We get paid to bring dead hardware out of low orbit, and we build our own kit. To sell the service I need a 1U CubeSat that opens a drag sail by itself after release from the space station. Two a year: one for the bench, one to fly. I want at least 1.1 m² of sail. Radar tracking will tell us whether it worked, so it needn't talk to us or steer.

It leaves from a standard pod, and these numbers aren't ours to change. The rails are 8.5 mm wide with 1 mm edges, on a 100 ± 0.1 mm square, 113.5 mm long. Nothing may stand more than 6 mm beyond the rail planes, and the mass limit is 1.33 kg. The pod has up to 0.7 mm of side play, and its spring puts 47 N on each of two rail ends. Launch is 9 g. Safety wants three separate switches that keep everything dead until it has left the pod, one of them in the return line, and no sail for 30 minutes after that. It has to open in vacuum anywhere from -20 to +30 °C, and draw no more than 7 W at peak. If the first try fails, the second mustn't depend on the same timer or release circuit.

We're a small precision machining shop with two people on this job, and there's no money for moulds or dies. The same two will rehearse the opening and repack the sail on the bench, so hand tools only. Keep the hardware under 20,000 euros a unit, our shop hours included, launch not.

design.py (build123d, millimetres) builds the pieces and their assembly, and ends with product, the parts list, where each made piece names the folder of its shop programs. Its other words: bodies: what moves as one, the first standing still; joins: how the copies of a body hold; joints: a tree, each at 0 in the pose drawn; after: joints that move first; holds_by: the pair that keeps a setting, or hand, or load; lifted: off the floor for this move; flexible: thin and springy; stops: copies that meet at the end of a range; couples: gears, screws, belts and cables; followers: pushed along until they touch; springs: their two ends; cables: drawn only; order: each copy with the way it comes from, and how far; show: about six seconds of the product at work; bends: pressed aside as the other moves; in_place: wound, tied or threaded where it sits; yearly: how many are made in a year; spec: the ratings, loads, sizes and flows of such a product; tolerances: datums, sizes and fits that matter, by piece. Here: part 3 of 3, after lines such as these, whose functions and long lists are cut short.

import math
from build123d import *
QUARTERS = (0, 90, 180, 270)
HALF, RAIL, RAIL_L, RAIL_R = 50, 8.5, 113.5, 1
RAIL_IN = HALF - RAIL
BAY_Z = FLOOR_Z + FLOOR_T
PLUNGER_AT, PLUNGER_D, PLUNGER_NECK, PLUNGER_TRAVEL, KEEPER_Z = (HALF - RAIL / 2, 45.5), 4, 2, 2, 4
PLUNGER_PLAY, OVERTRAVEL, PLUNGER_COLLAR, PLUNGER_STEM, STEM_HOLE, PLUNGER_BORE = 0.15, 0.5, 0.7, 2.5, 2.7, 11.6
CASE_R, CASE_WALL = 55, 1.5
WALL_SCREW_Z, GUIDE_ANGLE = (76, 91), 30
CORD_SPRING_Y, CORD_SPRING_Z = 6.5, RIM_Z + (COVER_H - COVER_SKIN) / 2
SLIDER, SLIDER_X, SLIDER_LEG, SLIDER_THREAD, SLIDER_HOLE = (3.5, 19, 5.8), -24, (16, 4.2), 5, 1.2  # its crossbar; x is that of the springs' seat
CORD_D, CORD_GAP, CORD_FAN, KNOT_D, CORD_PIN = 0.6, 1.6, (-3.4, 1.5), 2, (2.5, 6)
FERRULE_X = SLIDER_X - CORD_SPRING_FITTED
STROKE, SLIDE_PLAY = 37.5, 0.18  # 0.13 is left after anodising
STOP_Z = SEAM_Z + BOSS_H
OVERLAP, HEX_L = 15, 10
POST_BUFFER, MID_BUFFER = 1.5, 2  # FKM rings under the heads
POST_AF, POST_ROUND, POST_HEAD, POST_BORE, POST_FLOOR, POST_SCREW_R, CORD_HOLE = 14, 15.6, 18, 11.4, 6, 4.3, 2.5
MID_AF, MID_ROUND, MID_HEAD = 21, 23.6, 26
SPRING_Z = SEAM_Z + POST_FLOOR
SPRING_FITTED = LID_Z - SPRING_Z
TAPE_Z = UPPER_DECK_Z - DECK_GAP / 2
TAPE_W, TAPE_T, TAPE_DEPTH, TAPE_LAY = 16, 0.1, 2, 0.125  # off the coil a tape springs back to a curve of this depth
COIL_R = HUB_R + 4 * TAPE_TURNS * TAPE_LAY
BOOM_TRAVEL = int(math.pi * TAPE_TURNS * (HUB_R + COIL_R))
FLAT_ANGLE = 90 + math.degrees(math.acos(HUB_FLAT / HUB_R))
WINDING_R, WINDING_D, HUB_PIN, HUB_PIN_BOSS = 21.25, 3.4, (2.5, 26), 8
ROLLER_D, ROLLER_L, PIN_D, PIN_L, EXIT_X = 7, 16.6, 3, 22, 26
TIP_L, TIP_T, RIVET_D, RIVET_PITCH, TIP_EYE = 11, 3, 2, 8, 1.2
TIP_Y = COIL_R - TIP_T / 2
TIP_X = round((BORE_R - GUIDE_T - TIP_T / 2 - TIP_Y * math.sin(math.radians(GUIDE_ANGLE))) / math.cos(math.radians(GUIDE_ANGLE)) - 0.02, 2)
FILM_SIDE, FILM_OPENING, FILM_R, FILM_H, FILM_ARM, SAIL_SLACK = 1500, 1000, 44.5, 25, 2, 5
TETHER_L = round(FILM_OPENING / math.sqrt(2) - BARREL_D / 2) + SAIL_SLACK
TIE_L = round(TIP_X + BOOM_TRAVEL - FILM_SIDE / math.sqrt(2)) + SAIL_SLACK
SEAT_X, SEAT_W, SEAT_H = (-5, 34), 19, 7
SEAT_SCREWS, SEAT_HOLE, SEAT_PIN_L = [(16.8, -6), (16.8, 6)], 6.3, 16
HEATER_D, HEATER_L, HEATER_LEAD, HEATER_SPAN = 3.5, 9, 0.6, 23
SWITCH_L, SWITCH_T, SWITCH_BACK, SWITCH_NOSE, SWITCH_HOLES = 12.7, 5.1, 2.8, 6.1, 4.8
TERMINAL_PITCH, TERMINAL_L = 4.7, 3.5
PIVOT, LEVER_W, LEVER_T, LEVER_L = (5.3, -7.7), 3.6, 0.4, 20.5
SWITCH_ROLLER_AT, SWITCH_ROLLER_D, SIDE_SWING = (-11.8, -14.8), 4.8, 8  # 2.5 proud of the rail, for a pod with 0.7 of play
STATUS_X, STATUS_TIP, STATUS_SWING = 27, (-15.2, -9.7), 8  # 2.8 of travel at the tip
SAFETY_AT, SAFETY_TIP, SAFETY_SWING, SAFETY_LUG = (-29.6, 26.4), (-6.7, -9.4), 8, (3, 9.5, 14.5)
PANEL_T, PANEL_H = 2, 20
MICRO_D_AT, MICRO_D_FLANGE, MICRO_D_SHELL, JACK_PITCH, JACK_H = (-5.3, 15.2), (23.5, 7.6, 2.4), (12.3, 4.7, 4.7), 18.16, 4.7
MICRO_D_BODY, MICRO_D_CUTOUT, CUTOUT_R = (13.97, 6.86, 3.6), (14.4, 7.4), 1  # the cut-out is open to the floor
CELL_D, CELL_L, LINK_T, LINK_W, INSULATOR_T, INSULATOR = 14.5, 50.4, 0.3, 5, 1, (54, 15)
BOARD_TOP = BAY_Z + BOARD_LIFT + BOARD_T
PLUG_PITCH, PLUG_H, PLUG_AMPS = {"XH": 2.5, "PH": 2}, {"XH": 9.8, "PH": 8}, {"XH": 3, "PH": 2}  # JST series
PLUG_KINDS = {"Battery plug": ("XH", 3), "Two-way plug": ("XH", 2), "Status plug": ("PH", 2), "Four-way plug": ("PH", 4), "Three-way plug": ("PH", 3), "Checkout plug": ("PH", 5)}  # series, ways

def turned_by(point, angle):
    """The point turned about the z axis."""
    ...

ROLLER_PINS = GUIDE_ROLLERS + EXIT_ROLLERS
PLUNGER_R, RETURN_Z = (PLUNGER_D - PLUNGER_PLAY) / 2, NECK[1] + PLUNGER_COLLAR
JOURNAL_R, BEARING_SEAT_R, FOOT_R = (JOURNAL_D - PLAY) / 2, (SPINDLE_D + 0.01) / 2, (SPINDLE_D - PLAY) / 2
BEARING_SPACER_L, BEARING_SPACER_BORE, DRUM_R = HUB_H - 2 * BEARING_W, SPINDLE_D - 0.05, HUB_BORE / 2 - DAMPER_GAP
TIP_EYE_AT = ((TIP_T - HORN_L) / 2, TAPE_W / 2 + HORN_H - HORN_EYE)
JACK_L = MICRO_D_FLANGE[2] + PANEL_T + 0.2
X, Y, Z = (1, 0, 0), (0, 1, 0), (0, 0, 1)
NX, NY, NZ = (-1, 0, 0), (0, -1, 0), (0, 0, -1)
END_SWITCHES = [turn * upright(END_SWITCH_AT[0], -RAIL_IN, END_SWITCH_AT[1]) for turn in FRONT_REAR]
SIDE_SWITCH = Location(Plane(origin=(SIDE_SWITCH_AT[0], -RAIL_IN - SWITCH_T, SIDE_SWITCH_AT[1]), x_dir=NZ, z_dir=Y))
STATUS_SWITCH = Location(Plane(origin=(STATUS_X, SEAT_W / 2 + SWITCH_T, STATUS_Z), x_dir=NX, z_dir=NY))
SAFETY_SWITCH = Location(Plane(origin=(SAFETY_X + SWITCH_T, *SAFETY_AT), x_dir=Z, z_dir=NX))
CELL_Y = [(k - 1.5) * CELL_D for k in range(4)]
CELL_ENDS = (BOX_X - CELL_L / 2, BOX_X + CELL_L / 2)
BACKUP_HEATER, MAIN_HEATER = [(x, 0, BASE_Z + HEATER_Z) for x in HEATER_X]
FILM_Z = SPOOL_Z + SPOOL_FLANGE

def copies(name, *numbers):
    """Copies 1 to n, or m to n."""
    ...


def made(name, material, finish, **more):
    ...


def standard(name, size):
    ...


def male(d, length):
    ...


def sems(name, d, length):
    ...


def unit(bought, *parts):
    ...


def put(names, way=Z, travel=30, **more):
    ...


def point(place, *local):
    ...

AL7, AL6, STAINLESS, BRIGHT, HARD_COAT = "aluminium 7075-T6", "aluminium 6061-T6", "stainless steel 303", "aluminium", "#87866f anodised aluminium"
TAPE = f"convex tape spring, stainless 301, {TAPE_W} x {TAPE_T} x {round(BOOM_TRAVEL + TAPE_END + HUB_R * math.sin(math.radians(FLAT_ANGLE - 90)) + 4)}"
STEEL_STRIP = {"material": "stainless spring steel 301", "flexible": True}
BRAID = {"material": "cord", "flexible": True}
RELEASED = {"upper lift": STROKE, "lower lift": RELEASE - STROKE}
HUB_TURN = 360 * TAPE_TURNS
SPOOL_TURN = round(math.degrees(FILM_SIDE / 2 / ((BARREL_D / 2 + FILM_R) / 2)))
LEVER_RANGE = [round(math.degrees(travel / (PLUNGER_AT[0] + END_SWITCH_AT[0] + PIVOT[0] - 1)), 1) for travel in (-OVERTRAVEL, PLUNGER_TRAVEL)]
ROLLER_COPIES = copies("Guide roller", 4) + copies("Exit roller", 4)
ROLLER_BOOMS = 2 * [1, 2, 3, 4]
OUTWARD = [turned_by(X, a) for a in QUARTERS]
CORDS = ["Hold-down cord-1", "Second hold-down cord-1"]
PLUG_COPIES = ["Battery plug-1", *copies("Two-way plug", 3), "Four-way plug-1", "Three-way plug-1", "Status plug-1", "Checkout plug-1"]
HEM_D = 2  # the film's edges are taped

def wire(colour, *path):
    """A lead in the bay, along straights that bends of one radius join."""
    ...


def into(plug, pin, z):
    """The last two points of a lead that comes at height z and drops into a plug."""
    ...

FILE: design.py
def terminal(place, side):
    return point(place, side * TERMINAL_PITCH, SWITCH_BACK + TERMINAL_L, SWITCH_T / 2)


def lifted_to(at, z):
    return at, (*at[:2], z)


LOW_RUN, PANEL_RUN, HIGH_RUN = BOARD_TOP + PLUG_H["XH"] + 3.3, BAY_Z + PANEL_H + 1.3, BAY_Z + PANEL_H + 3
LANE_Y, CELL_TAB_X, LEAD_END = -36.6, CELL_ENDS[1] + LINK_T, HEATER_SPAN / 2
SIDE_LOW, SIDE_HIGH = terminal(SIDE_SWITCH, 1), terminal(SIDE_SWITCH, -1)
SAFETY_LOW, SAFETY_HIGH = terminal(SAFETY_SWITCH, -1), terminal(SAFETY_SWITCH, 1)
CHECKOUT_Y, CHECKOUT_Z, CHECKOUT_RUN = -35.1, 18.9, 27
HARNESS = [
    wire("red", (CELL_TAB_X, CELL_Y[0], LOW_RUN), (14.5, CELL_Y[0], LOW_RUN), (14.5, 14, LOW_RUN), *into("J1", 3, LOW_RUN)),
    wire("black", (CELL_TAB_X, CELL_Y[3], LOW_RUN), *into("J1", 1, LOW_RUN)),
    wire("green", SAFETY_HIGH, *into("J2", 2, SAFETY_HIGH[2])),
    wire("green", *lifted_to(terminal(END_SWITCHES[0], -1), PANEL_RUN), (-32, LANE_Y, PANEL_RUN), (12, LANE_Y, PANEL_RUN), (12, SAFETY_LOW[1] - 0.6, PANEL_RUN),
         (12, SAFETY_LOW[1] - 0.6, SAFETY_LOW[2]), (SAFETY_LOW[0] - 1, SAFETY_LOW[1] - 0.6, SAFETY_LOW[2])),
    wire("green", *lifted_to(terminal(END_SWITCHES[0], 1), PANEL_RUN), (-25, LANE_Y - 1.2, PANEL_RUN), (13.5, LANE_Y - 1.2, PANEL_RUN), (13.5, -22, PANEL_RUN), *into("J2", 1, PANEL_RUN)),
    *[wire("green", *lifted_to(terminal(END_SWITCHES[1], side), PANEL_RUN), *into("J4", pin, PANEL_RUN)) for side, pin in ((1, 1), (-1, 2))],
    wire("green", SIDE_LOW, (SIDE_LOW[0] - 3.5, *SIDE_LOW[1:]), (22, SIDE_LOW[1], 28), (22, SIDE_LOW[1], HIGH_RUN), *into("J3", 1, HIGH_RUN)),
    wire("green", *lifted_to((SIDE_HIGH[0] + 0.3, SIDE_HIGH[1], SIDE_HIGH[2] + 1), HIGH_RUN), *into("J3", 2, HIGH_RUN)),
    *[wire("yellow", (x, y + 1, z + 0.6), (into("J6", pin, 0)[0][0], 22, LOW_RUN), *into("J6", pin, LOW_RUN)) for side, pin in ((1, 1), (-1, 2)) for x, y, z in [terminal(STATUS_SWITCH, side)]],
    *[wire("white", (x, -LEAD_END, z), (x, y, z), (20 + 2 * pin, y, z), *into(plug, pin, z)) for (x, _, z), y, plug, pin in ((BACKUP_HEATER, -15.6, "J8", 1), (MAIN_HEATER, -14.4, "J5", 2))],
    *[wire("red", (x, LEAD_END, z), (x, 18.5 + out, z), (SEAT_X[1] + 2 + out, 18.5 + out, z), (SEAT_X[1] + 2 + out, -10 - out, z), *into(plug, pin, z))
      for (x, _, z), out, plug, pin in ((MAIN_HEATER, 0, "J5", 3), (BACKUP_HEATER, 1.2, "J8", 3))],
    *[wire(colour, (x, MICRO_D_BODY[2] - RAIL_IN, MICRO_D_AT[1]), (x, CHECKOUT_Y, MICRO_D_AT[1]), (x + 4, CHECKOUT_Y, stacked), (7, CHECKOUT_Y, stacked),
           (14, y, z), (rise, y, z), (rise, y, CHECKOUT_RUN), *into("J7", pin, CHECKOUT_RUN))
      for pin, (colour, out, down) in enumerate((("red", 0, 0), ("black", 1.5, 0), ("blue", 0, 1.1), ("yellow", 1.5, 1.1)), 1)
      for x, y, z, stacked, rise in [(MICRO_D_AT[0] + (pin - 2.5) * 2.54, CHECKOUT_Y - out, CHECKOUT_Z - down, CHECKOUT_Z + 1.4 - 1.2 * pin, into("J7", pin, 0)[0][0])]],
]


def strand(d, finish, angle, *stations):
    return {"d": d, "finish": finish, "through": [[body, turned_by(at, angle), turned_by(way, angle)] for body, at, way in stations]}


# What is paid out as the booms run: each tape from the coil to its tip, and the film's corner ties, folds and edges.
TAPE_Y, PAST_ROLLERS = COIL_R + TAPE_T / 2, EXIT_X + ROLLER_D / 2

TIE_EYE = (TIP_X + TIP_EYE_AT[0], TIP_Y + TIP_T / 2, TAPE_Z + TIP_EYE_AT[1])
CORNER = (26, 38, TIE_EYE[2])  # where the tie leaves the roll
ALONG_TIE = tuple((Vector(CORNER) - Vector(TIE_EYE)).normalized())
ALONG_EDGE = tuple((Vector(turned_by(CORNER, 90)) - Vector(CORNER)).normalized())
PAID_OUT = [cable for k, a in enumerate(QUARTERS) for boom, following in [(f"boom {k + 1}", f"boom {(k + 1) % 4 + 1}")] for cable in (
    strand(TAPE_T, "stainless steel", a, ("hub", (0, TAPE_Y, TAPE_Z), X), ("pack", (EXIT_X, TAPE_Y, TAPE_Z), X), (boom, (PAST_ROLLERS + 3, TAPE_Y, TAPE_Z), X)),
    *[strand(TAPE_DEPTH, "stainless steel", a, ("pack", (PAST_ROLLERS, TAPE_Y, z), X), (boom, (PAST_ROLLERS + 3, TAPE_Y, z), X))
      for z in (TAPE_Z + n * (TAPE_W - TAPE_DEPTH) / 6 for n in range(-3, 4))],
    strand(CORD_D, "white plastic", a, (boom, TIE_EYE, ALONG_TIE), (boom, CORNER, ALONG_TIE)),
    strand(HEM_D, "aluminium", a, ("spool", (math.sqrt(FILM_R ** 2 - CORNER[1] ** 2), *CORNER[1:]), X), (boom, CORNER, X)),
    strand(HEM_D, "aluminium", a, (boom, CORNER, ALONG_EDGE), (following, turned_by(CORNER, 90), ALONG_EDGE)),
)]

product = {
    "name": "1U drag-sail CubeSat",
    "yearly": 2,
    "pieces": {
        **made("Left rail frame", AL7, HARD_COAT, inside=BRIGHT), **made("Right rail frame", AL7, HARD_COAT, inside=BRIGHT),
        **made("Floor", AL7, BRIGHT), **made("Front panel", AL7, BRIGHT), **made("Rear panel", AL7, BRIGHT),
        **made("Canister spacer", STAINLESS, "stainless steel"), **made("Plunger", STAINLESS, "stainless steel"), **made("Plunger spring", "stainless steel 304", "stainless steel"),
        **made("Battery box", AL6, "grey anodised aluminium"), **made("Battery lid", AL6, BRIGHT), **made("Cell insulator", "phenolic laminate", "#9a7b4f plastic"),
        **made("Cell pad", "foam", "#b5482f plastic"),
        **made("Cell link", "nickel silver", "nickel"), **made("Cell tab", "nickel silver", "nickel"),
        **made("Timer board", "FR4", "green plastic"), **made("Board spacer", AL6, BRIGHT),
        **made("Base", AL7, BRIGHT), **made("Case", AL7, BRIGHT), **made("Tip guide", AL7, "grey anodised aluminium"),
        **made("Telescope post", AL7, "grey anodised aluminium"), **made("Middle stage", AL7, "grey anodised aluminium"), **made("Top stage", AL7, "grey anodised aluminium"),
        **made("Lift spring", "stainless steel 304", "stainless steel"),
        **made("Heater seat", "phenolic laminate", "#9a7b4f plastic"),
        **made("Lower deck", AL7, BRIGHT), **made("Upper deck", AL7, BRIGHT), **made("Deck post", AL7, BRIGHT), **made("Guide roller", "PTFE", "white plastic"), **made("Exit roller", "PTFE", "white plastic"),
        **made("Pressure leaf", "stainless spring steel 301", "dark grey paint", flexible=True), **made("Bearing spacer", AL7, BRIGHT), **made("Clip washer", "stainless steel 304", "stainless steel"),
        **made("Boom hub", AL7, BRIGHT), **made("Boom tip", "acetal (POM)", "white plastic"), **made("Film spool", AL6, BRIGHT), **made("Spool bush", "PTFE", "white plastic"),
        **made("Lid", AL7, BRIGHT), **made("Cord guide", AL7, BRIGHT), **made("Tension slider", STAINLESS, "stainless steel"), **made("Top cover", AL7, BRIGHT), **made("Cord clamp", AL7, BRIGHT),
        **made("Cord spring", "stainless spring steel 301", "stainless steel"), **made("Cord ferrule", STAINLESS, "stainless steel"),
        **sems("Frame screw", 3, 8), **sems("Through bolt", 3, 35), **sems("Wall screw", 2, 5), **sems("Switch screw", 2, 8),
        **standard("Floor screw", "ISO10642 M2.5x6"), **standard("Battery screw", "ISO4762 M2.5x6"), **standard("Seat screw", "ISO10642 M2.5x10"), **standard("Board screw", "ISO4762 M2x6"),
        **standard("Status screw", "ISO4762 M2x10"), **standard("Case screw", "ISO10642 M3x10"), **standard("Deck screw", "ISO10642 M3x10"), **standard("Post screw", "ISO10642 M2.5x8"),
        **standard("Pack screw", "ISO10642 M2.5x6"), **standard("Cover screw", "ISO10642 M2x10"), **standard("Tension screw", "ISO10642 M2x20"), **standard("Root screw", "ISO7045 M2x3"),
        **standard("Keeper screw", "ISO7045 M2x3"), **standard("Roller pin", f"ISO2338 {PIN_D}x{PIN_L}"), **standard("Cord pin", "ISO2338 {}x{}".format(*CORD_PIN)),
        **standard("Lid screw", "ISO10642 M2.5x8"), **standard("Leaf screw", "ISO7045 M2x4"), **standard("Tether screw", "ISO7045 M2x4"), **standard("Safety switch screw", "ISO7045 M2x8"),
        **standard("Seat pin", f"ISO2338 {CORD_PIN[0]}x{SEAT_PIN_L}"), **standard("Hub lock pin", "ISO2338 {}x{}".format(*HUB_PIN)),
        **{name: {"bought": f"ORING {bore}x{cord}", "material": "rubber FKM", "finish": "black rubber"} for name, bore, cord in (("Post buffer", POST_AF, POST_BUFFER), ("Stage buffer", MID_AF, MID_BUFFER))},
        "Damping grease": {"bought": "silica-thickened silicone damping grease for vacuum, 5 Pa s", "material": "silicone", "finish": "white plastic", "grams": 0.3},
        **{name: {"bought": "silica-thickened silicone damping grease for vacuum, 30 Pa s", "material": "silicone", "finish": "white plastic", "grams": grams} for name, grams in (("Post grease", 0.2), ("Stage grease", 0.3))},
        "Tip rivet": {"bought": f"RIVET {RIVET_D}x{TIP_T + TAPE_T}", "material": "copper", "finish": "copper"},  # soft enough to set on acetal, and close to the stainless tape in potential
        **unit("subminiature snap switch with straight lever, 5 A 28 V", ("End switch", "black plastic", 1.5, {}), ("End switch lever", "stainless steel", 0.3, {})),
        **unit("subminiature snap switch with roller lever, 5 A 28 V", ("Side switch", "black plastic", 1.5, {}), ("Side switch lever", "stainless steel", 0.6, {})),
        **unit("subminiature snap switch with formed lever, 5 A 28 V", ("Status switch", "black plastic", 1.5, {}), ("Status switch lever", "stainless steel", 0.3, {})),
        **unit("subminiature snap switch with short lever, 5 A 28 V", ("Safety switch", "black plastic", 1.5, {}), ("Safety switch lever", "stainless steel", 0.2, {})),
        **unit("ball bearing 6706 ZZ C3, 30 x 37 x 4, stainless, dry", ("Bearing inner ring", "steel", 3, {}), ("Bearing outer ring", "steel", 4, {})),
        **unit(TAPE, ("Boom coil", "stainless steel", 14.5, STEEL_STRIP), ("Boom end", "stainless steel", 0.5, STEEL_STRIP)),
        "Sail film": {"bought": f"aluminised polyimide film 25 um, {FILM_SIDE} square with a {FILM_OPENING} opening, pleated, with four corner ties {TIE_L} long", "finish": "#d8d8dc plastic", "material": "polyimide film", "grams": 44},
        "Sail tether": {"bought": f"braided UHMWPE line 0.6, {TETHER_L} long between spliced eyes", "finish": "white plastic", **BRAID},
        **unit("braided UHMWPE cord 0.6, 400 N, low-creep, pre-stretched", ("Hold-down cord", "white plastic", 0.04, BRAID), ("Second hold-down cord", "white plastic", 0.04, BRAID),
               ("Cord tail", "white plastic", 0.01, BRAID)),
        "Circlip": {"bought": "circlip DIN 471 30x1.5, stainless", "finish": "stainless steel", "material": "stainless spring steel 301", "flexible": True},
        "Main heater": {"bought": "cemented wirewound resistor 3.9 ohm 2 W, for 350 C", "finish": "#8c3b2a paint", "grams": 0.4},
        "Backup heater": {"bought": "cemented wirewound resistor 3.9 ohm 2 W, for 350 C", "finish": "#8c3b2a paint", "grams": 0.4},
        "Connector": {"bought": "micro-D connector, 15 ways, MIL-DTL-83513", "finish": "#d9b98f nickel", "inside": "black plastic", "grams": 3},
        "Jack post": {"bought": "micro-D jack post screw M2x4.6", "finish": "stainless steel", "material": "stainless steel 304", "threads": male(2, JACK_L)},
        "Cell": {"bought": "NiMH cell AA 1.2 V 2450 mAh", "finish": "black plastic", "material": "steel", "grams": 30},
        **{name: {"bought": f"JST {series} header and plug, {ways} ways, {PLUG_AMPS[series]} A", "finish": "white plastic", "grams": 0.5} for name, (series, ways) in PLUG_KINDS.items()},
        "Floor tape": {"bought": "polyimide adhesive tape, 54 wide", "finish": "#d19a12 plastic", "material": "polyimide film", "grams": 0.7},
        "Side tape": {"bought": "polyimide adhesive tape, 18.5 wide", "finish": "#d19a12 plastic", "material": "polyimide film", "grams": 0.2},
    },
    "bodies": {
        "frame": ["Base-1"],
        "middle stage": ["Middle stage-1", "Stage buffer-1", "Post grease-1"],
        "pack": ["Top stage-1", "Lower deck-1", "Upper deck-1", "Lid-1", "Cord guide-1", "Cord pin-1", "Tension slider-1", "Top cover-1", "Cord clamp-1", "Tension screw-1", "Circlip-1", "Clip washer-1",
                 "Bearing spacer-1", "Damping grease-1", *copies("Pack screw", 4), *copies("Lid screw", 4), *copies("Deck post", 4), *copies("Deck screw", 8), *copies("Pressure leaf", 4), *copies("Leaf screw", 4),
                 *copies("Roller pin", 8), *copies("Bearing inner ring", 2), *CORDS, *copies("Cord spring", 2), *copies("Cord ferrule", 2), *copies("Cover screw", 6), "Stage grease-1"],
        "hub": ["Boom hub-1", *copies("Bearing outer ring", 2), *copies("Boom coil", 4), *copies("Root screw", 4)],
        "spool": ["Film spool-1", "Sail film-1", *copies("Spool bush", 2), *copies("Sail tether", 4), *copies("Tether screw", 4)],
        **{f"boom {k}": [f"Boom end-{k}", f"Boom tip-{k}", *copies("Tip rivet", 2 * k - 1, 2 * k)] for k in range(1, 5)},
        **{f"roller {k}": [name] for k, name in enumerate(ROLLER_COPIES, 1)},
        **{f"plunger {k}": [f"Plunger-{k}"] for k in (1, 2)},
        **{f"end lever {k}": [f"End switch lever-{k}"] for k in (1, 2)},
        "side lever": ["Side switch lever-1"],
        "status lever": ["Status switch lever-1"],
        "safety lever": ["Safety switch lever-1"],
    },
    "joins": [
        *[[name, "Upper deck-1", "press"] for name in copies("Roller pin", 8)],
        *[[name, "Top stage-1", "press"] for name in [*copies("Bearing inner ring", 2), "Bearing spacer-1"]],
        *[[name, "Boom hub-1", "glue"] for name in copies("Bearing outer ring", 2)],
        *[[name, "Base-1", "press"] for name in copies("Canister spacer", 4)],
        *[[name, "Heater seat-1", "press"] for name in copies("Seat pin", 2)],
        *[[name, "Seat pin-2", "linked"] for name in copies("Cord tail", 2)],
        *[[name, "Film spool-1", "press"] for name in copies("Spool bush", 2)],
        ["Hub lock pin-1", "Base-1", "press"], ["Cord guide-1", "Lid-1", "press"], ["Cord pin-1", "Cord guide-1", "press"], ["Circlip-1", "Top stage-1", "snap"], ["Sail film-1", "Film spool-1", "linked"],
        ["Main heater-1", "Heater seat-1", "glue"], ["Backup heater-1", "Heater seat-1", "glue"], ["Floor tape-1", "Floor-1", "glue"], ["Side tape-1", "Right rail frame-1", "glue"],
        *[[f"Cell link-{k}", f"Cell-{n}", "weld"] for k in (1, 2, 3) for n in (k, k + 1)], ["Cell tab-1", "Cell-1", "weld"], ["Cell tab-2", "Cell-4", "weld"],
        *[[name, "Battery box-1", "glue"] for name in copies("Cell insulator", 2)], ["Cell pad-1", "Battery lid-1", "glue"],  # self-adhesive
        *[[name, "Timer board-1", "solder"] for name in PLUG_COPIES],
    ],
    "joints": [
        {"name": "lower lift", "type": "slide", "on": "frame", "moves": "middle stage", "at": [0, 0, STOP_Z + HEX_L / 2], "axis": Z, "range": [0, STROKE], "after": {"upper lift": STROKE}},
        {"name": "upper lift", "type": "slide", "on": "middle stage", "moves": "pack", "at": [0, 0, STOP_Z + HEX_L / 2], "axis": Z, "range": [0, STROKE], "holds_by": ["Hold-down cord-1", "Cord tail-1"]},
        # The tapes' own strain drives hub and booms, against the damper, from the moment the tips leave the rim until the tapes are straight from their roots
        {"name": "hub", "type": "hinge", "on": "pack", "moves": "hub", "at": [0, 0, TAPE_Z], "axis": NZ, "range": [0, HUB_TURN], "after": RELEASED, "holds_by": ["Hub lock pin-1", "Boom hub-1"]},
        {"name": "spool", "type": "hinge", "on": "pack", "moves": "spool", "at": [0, 0, FILM_Z + FILM_H / 2], "axis": NZ},
        *[{"name": f"boom {k}", "type": "slide", "on": "pack", "moves": f"boom {k}", "at": turned_by((EXIT_X, COIL_R, TAPE_Z), a), "axis": way, "range": [0, BOOM_TRAVEL], "after": RELEASED}
          for k, (a, way) in enumerate(zip(QUARTERS, OUTWARD), 1)],
        *[{"name": f"roller {k}", "type": "hinge", "on": "pack", "moves": f"roller {k}", "at": [x, y, TAPE_Z], "axis": Z} for k, (x, y) in enumerate(ROLLER_PINS, 1)],
        *[{"name": f"plunger {k}", "type": "slide", "on": "frame", "moves": f"plunger {k}", "at": [s * PLUNGER_AT[0], s * PLUNGER_AT[1], KEEPER_Z], "axis": NZ, "range": [-OVERTRAVEL, PLUNGER_TRAVEL], "lifted": True, "holds_by": "load"}
          for k, s in ((1, -1), (2, 1))],
        *[{"name": f"end lever {k}", "type": "hinge", "on": "frame", "moves": f"end lever {k}", "at": point(place, *PIVOT, SWITCH_T / 2), "axis": way, "range": LEVER_RANGE}
          for k, place, way in zip((1, 2), END_SWITCHES, (NY, Y))],
        {"name": "side lever", "type": "hinge", "on": "frame", "moves": "side lever", "at": point(SIDE_SWITCH, *PIVOT, SWITCH_T / 2), "axis": NY, "range": [0, SIDE_SWING], "holds_by": ["Side switch lever-1", "Side switch-1"]},
        {"name": "status lever", "type": "hinge", "on": "frame", "moves": "status lever", "at": point(STATUS_SWITCH, *PIVOT, SWITCH_T / 2), "axis": NY, "range": [0, STATUS_SWING]},
        {"name": "safety lever", "type": "hinge", "on": "frame", "moves": "safety lever", "at": point(SAFETY_SWITCH, *PIVOT, SWITCH_T / 2), "axis": X, "range": [0, SAFETY_SWING],
         "holds_by": ["Safety switch lever-1", "Safety switch-1"]},
    ],
    "stops": [
        {"joint": "lower lift", "at": 0, "between": ["Middle stage-1", "Base-1"]}, {"joint": "lower lift", "at": STROKE, "between": ["Middle stage-1", "Post buffer-1"]},
        {"joint": "upper lift", "at": 0, "between": ["Top stage-1", "Base-1"]}, {"joint": "upper lift", "at": STROKE, "between": ["Top stage-1", "Stage buffer-1"]},
        *[{"joint": f"plunger {k}", "at": at, "between": [f"Plunger-{k}", f"Keeper screw-{k}"]} for k in (1, 2) for at in (-OVERTRAVEL, PLUNGER_TRAVEL)],
    ],
    "couples": [
        *[{"follows": f"boom {k}", "drive": "hub", "ratio": BOOM_TRAVEL / HUB_TURN, "cable": True} for k in range(1, 5)],  # pushed out tape, at the coil's mean radius
        {"follows": "spool", "drive": "boom 1", "ratio": SPOOL_TURN / BOOM_TRAVEL, "cable": True},  # all four booms draw the film off
        *[{"follows": f"roller {k}", "drive": f"boom {n}", "between": [name, f"Boom end-{n}"], "friction": True} for k, (name, n) in enumerate(zip(ROLLER_COPIES, ROLLER_BOOMS), 1)],
    ],
    "followers": [
        *[{"joint": f"end lever {k}", "between": [f"End switch lever-{k}", f"Plunger-{k}"], "toward": 1} for k in (1, 2)],
        {"joint": "status lever", "between": ["Status switch lever-1", "Lower deck-1"], "toward": 1},
    ],
    "bends": [[leaf, coil] for leaf, coil in zip(copies("Pressure leaf", 4), copies("Boom coil", 4))],
    "springs": [
        {"copy": "Lift spring-1", "from": ["frame", [0, 0, SPRING_Z]], "to": ["pack", [0, 0, SPRING_Z + SPRING_FITTED]]},
        *[{"copy": f"Plunger spring-{k}", "from": [f"plunger {k}", [s * PLUNGER_AT[0], s * PLUNGER_AT[1], RETURN_Z]], "to": ["frame", [s * PLUNGER_AT[0], s * PLUNGER_AT[1], PLUNGER_BORE]]} for k, s in ((1, -1), (2, 1))],
        *[{"copy": f"Cord spring-{k}", "from": ["pack", [SLIDER_X, s * CORD_SPRING_Y, CORD_SPRING_Z]], "to": ["pack", [FERRULE_X, s * CORD_SPRING_Y, CORD_SPRING_Z]]} for k, s in ((1, -1), (2, 1))],
    ],
    # Supply: four NiMH cells, 4.8 V, 2450 mAh, to the outer pins of J1; 3 A time-lag fuse F1; in the plus line the front rail-end switch and the safety switch (in series on J2) and the rear rail-end switch (J4);
    #   in the return the rail-side switch (J3). Pressing any of the four cuts the heaters and resets the timers.
    # 4.8 V rail, 1.5 A, in two branches, each behind a fast 2 A fuse: F2 for the main heater by Q1 (J5.2, J5.3), F3 for the backup heater by Q2 (J8.1, J8.3).
    #   Both heaters are 3.9 ohm and burn one at a time; F1, the battery's plug and the copper bear both together.
    # 3.3 V, 10 mA in each branch: regulator U3 for timer U1 (Q1), U4 for timer U2 (Q2), each timer with its own watch crystal. Only U1 reads the status switch (J6), by its normally closed contact, which the stowed pack holds open:
    #   a broken lead or a loose plug reads as stowed.
    #   Main burn: at 35 minutes, for 24 s, or until 3 s after the switch has closed. Backup burn: 10 minutes later, always for its full 24 s. Both repeat every 170 minutes, the main one while stowed.
    #   The cords melt at 147 C. From -20 C, at 4.4 V and with 0.3 ohm in the leads, either heater is there in 16 s and ends at 215 C.
    #   From +20 C at 4.8 V they need 9 s, and a full burn ends at 310 C; from +30 C at 5 V both stay under their 350 C.
    # The micro-D (J7) charges the cells, with the safety pin in, and checks the switched rail and the status line on the ground.
    "cables": [*HARNESS, *PAID_OUT],
    "order": [
        {"group": "spool", "steps": [
            {"put": ["Film spool-1"]}, put("Spool bush-1", NZ, 15), put("Spool bush-2", Z, 15),
            *[put(f"{name}-{k}", way, 10) for k, way in enumerate(OUTWARD, 1) for name in ("Sail tether", "Tether screw")], put("Sail film-1")]},  # the film is wrapped on
        {"group": "hub", "steps": [{"put": ["Boom hub-1"]}, *[put(f"Root screw-{k}", turned_by(X, FLAT_ANGLE + a), 10) for k, a in enumerate(QUARTERS, 1)]]},  # each goes in through its tape's root
        *[{"group": f"tip {k}", "steps": [{"put": [f"Boom end-{k}"]}, put(f"Boom tip-{k}", turned_by(NY, a), 10), put(copies("Tip rivet", 2 * k - 1, 2 * k), turned_by(Y, a), 10)]} for k, a in enumerate(QUARTERS, 1)],
        *[{"group": f"leaf {k}", "steps": [{"put": [f"Deck post-{k}"]}, *[put(f"{name}-{k}", turned_by(NY, a), 10) for name in ("Pressure leaf", "Leaf screw")]]} for k, a in enumerate(QUARTERS, 1)],
        {"group": "middle stage", "steps": [{"put": ["Middle stage-1"]}, {"put": ["Stage buffer-1"], "in_place": "opened"}, {"put": ["Post grease-1"], "in_place": "poured"}]},
        {"group": "post", "steps": [{"put": ["Telescope post-1"]}, {"put": ["Post buffer-1"], "in_place": "opened"}]},
        # The boom deck is built upside down. Each bearing is pressed on by its inner ring, and the hub is screwed fast from the winding of its tapes until it is on its lock pin
        {"group": "pack", "steps": [
            {"put": ["Top stage-1"]}, put("Upper deck-1", NZ), put(copies("Pack screw", 4), NZ), put(copies("Roller pin", 8), NZ),
            put(["Bearing inner ring-2", "Bearing outer ring-2"], NZ), put("Bearing spacer-1", NZ), put("@hub", NZ), {"put": ["Damping grease-1"], "in_place": "poured"},
            put(["Bearing inner ring-1", "Bearing outer ring-1"], NZ), put("Clip washer-1", NZ, 10), put("Circlip-1", NZ, 10),
            *[{"put": [name], "in_place": "wound"} for name in copies("Boom coil", 4)],
            put(copies("Guide roller", 4), NZ), put(copies("Exit roller", 4), NZ), *[put(f"@{group} {k}", NZ) for group in ("tip", "leaf") for k in range(1, 5)], put(copies("Deck screw", 5, 8)),
            put("Lower deck-1", NZ), put(copies("Deck screw", 4), NZ), put("@spool", Z, 35), {"put": ["Stage grease-1"], "in_place": "poured"}, put("@middle stage", Z, 60), put("@post", Z, 60)]},
        {"group": "case", "steps": [
            {"put": ["Case-1"]}, put(copies("Tip guide", 4), Z, 60),
            *[put(copies("Wall screw", 2 * k - 1, 2 * k), turned_by(X, GUIDE_ANGLE + a), 10) for k, a in enumerate(QUARTERS, 1)]]},
        {"group": "lid", "steps": [{"put": ["Cord guide-1"]}, put("Cord pin-1", Y, 10), put("Lid-1", NZ, 55)]},
        {"group": "seat", "steps": [
            {"put": ["Heater seat-1"]}, put(copies("Seat pin", 2), NY, 25), put(["Backup heater-1", "Main heater-1"], NZ, 10),
            put(["Status switch-1", "Status switch lever-1"], Y, 10), put(copies("Status screw", 2), Y, 15)]},
        # The stow screws hold the pack down for the cords: each is hitched to the seat's second pin, laid over the heaters in plain view, and drawn straight up the axis by a needle
        {"group": "canister", "steps": [
            {"put": ["Base-1"]}, put(copies("Canister spacer", 4), NZ, 10), put("Hub lock pin-1", Z, 10), put("@case", Z, 15), put(copies("Case screw", 4), NZ), put("@pack", Z, 65), put(copies("Post screw", 3), NZ),
            put("@seat", NZ, 15), put(copies("Seat screw", 2), NZ), put("Lift spring-1", Z, 60), put("@lid", Z, 55), put(copies("Lid screw", 4)),
            put("Tension slider-1", Z, 10), put(copies("Cord spring", 2), NX, 20), put(copies("Cord ferrule", 2), NX, 20),
            *[{"put": [name, f"Cord tail-{k}"], "in_place": "threaded"} for k, name in enumerate(CORDS, 1)], put("Top cover-1", Z, 15), put(copies("Cover screw", 4)), put("Tension screw-1", NX, 25),
            put("Cord clamp-1", Z, 15), put(copies("Cover screw", 5, 6))]},
        {"group": "cells", "steps": [
            {"put": ["Cell-1"]}, put("Cell link-1", NX, 10), put("Cell-2", Y, 20), put("Cell link-2", X, 10), put("Cell-3", Y, 20), put("Cell link-3", NX, 10), put("Cell-4", Y, 20), put(copies("Cell tab", 2), X, 10)]},
        {"group": "battery lid", "steps": [{"put": ["Battery lid-1"]}, put("Cell pad-1", NZ, 5)]},
        {"group": "board", "steps": [{"put": ["Timer board-1"]}, put(PLUG_COPIES, Z, 10)]},
        # The safety pin goes in with its switch, before the battery is plugged in
        {"group": "front panel", "steps": [{"put": ["Front panel-1"]}, put(["Safety switch-1", "Safety switch lever-1"], X, 10), put(copies("Safety switch screw", 2), X, 10)]},
        {"put": ["Floor-1"]}, put("Battery box-1"), put(copies("Floor screw", 5, 8), NZ, 10), put(copies("Cell insulator", 2)), put("@cells"), put("@battery lid"), put(copies("Battery screw", 4)),
        put(copies("Board spacer", 4)), put("@board"), put(copies("Board screw", 4)), put("@front panel"), put("Rear panel-1"), put(copies("Floor screw", 4), NZ, 10),
        put("Connector-1", NY, 10), put(copies("Jack post", 2), NY, 10),
        put(["End switch-1", "End switch lever-1"], NY, 10), put(["End switch-2", "End switch lever-2"], Y, 10), put(["Side switch-1", "Side switch lever-1"], NY, 10),
        put(copies("Switch screw", 2) + copies("Switch screw", 5, 6), NY, 10), put(copies("Switch screw", 3, 4), Y, 10),
        put("Left rail frame-1", NX), put(copies("Frame screw", 7, 8), NX, 10), put("Frame screw-6", NZ, 10),
        {"put": ["@canister"], "path": [[0, 0, 20], [120, 0, 0]]}, put(copies("Frame screw", 2)), put(copies("Through bolt", 2), NZ, 40),
        put("Right rail frame-1", X), put(copies("Frame screw", 3, 4)), put("Frame screw-5", NZ, 10), put(copies("Through bolt", 3, 4), NZ, 40),
        put(copies("Plunger spring", 2), NZ, 20), put(copies("Plunger", 2), NZ, 20), put("Keeper screw-1", X, 6), put("Keeper screw-2", NX, 6), put("Floor tape-1", NZ, 5), put("Side tape-1", X, 5),
    ],
    "show": [
        {"move": {"side lever": SIDE_SWING, "safety lever": SAFETY_SWING}, "seconds": 0.3},
        {"move": {"side lever": 0, "safety lever": 0, "plunger 1": PLUNGER_TRAVEL, "plunger 2": PLUNGER_TRAVEL}, "seconds": 0.5},
        {"move": {"upper lift": STROKE}, "seconds": 1}, {"move": {"lower lift": STROKE}, "seconds": 1},
        {"move": {"hub": HUB_TURN}, "seconds": 3.5},
    ],
    # The spacer takes the damper's torque by its grip on the bearing seat, which is masked for anodising
    "tolerances": {"Top stage": {"features": [{"at": [BEARING_SEAT_R, 0, TAPE_Z - STOP_Z], "size": "h7"}]},
                   "Bearing spacer": {"features": [{"at": [BEARING_SPACER_BORE / 2, 0, BEARING_SPACER_L / 2], "size": "H7"}]}},
    "spec": {"grams": 1255, "size": [2 * CASE_R, 2 * CASE_R, RAIL_L], "volts": 4.8, "watts": 7, "hot": {"Main heater-1": 310, "Backup heater-1": 310},
             # launch at 9 g on the pack, and the pod's spring on the rail ends
             "loads": [{"on": "Lid-1", "newtons": 59, "way": X}, {"on": "Lid-1", "newtons": 59, "way": Z},
                       *[{"on": name, "newtons": 47, "way": NZ, "at": [s * PLUNGER_AT[0], s * PLUNGER_AT[1], RAIL_L]} for name, s in (("Left rail frame-1", -1), ("Right rail frame-1", 1))]]},
}
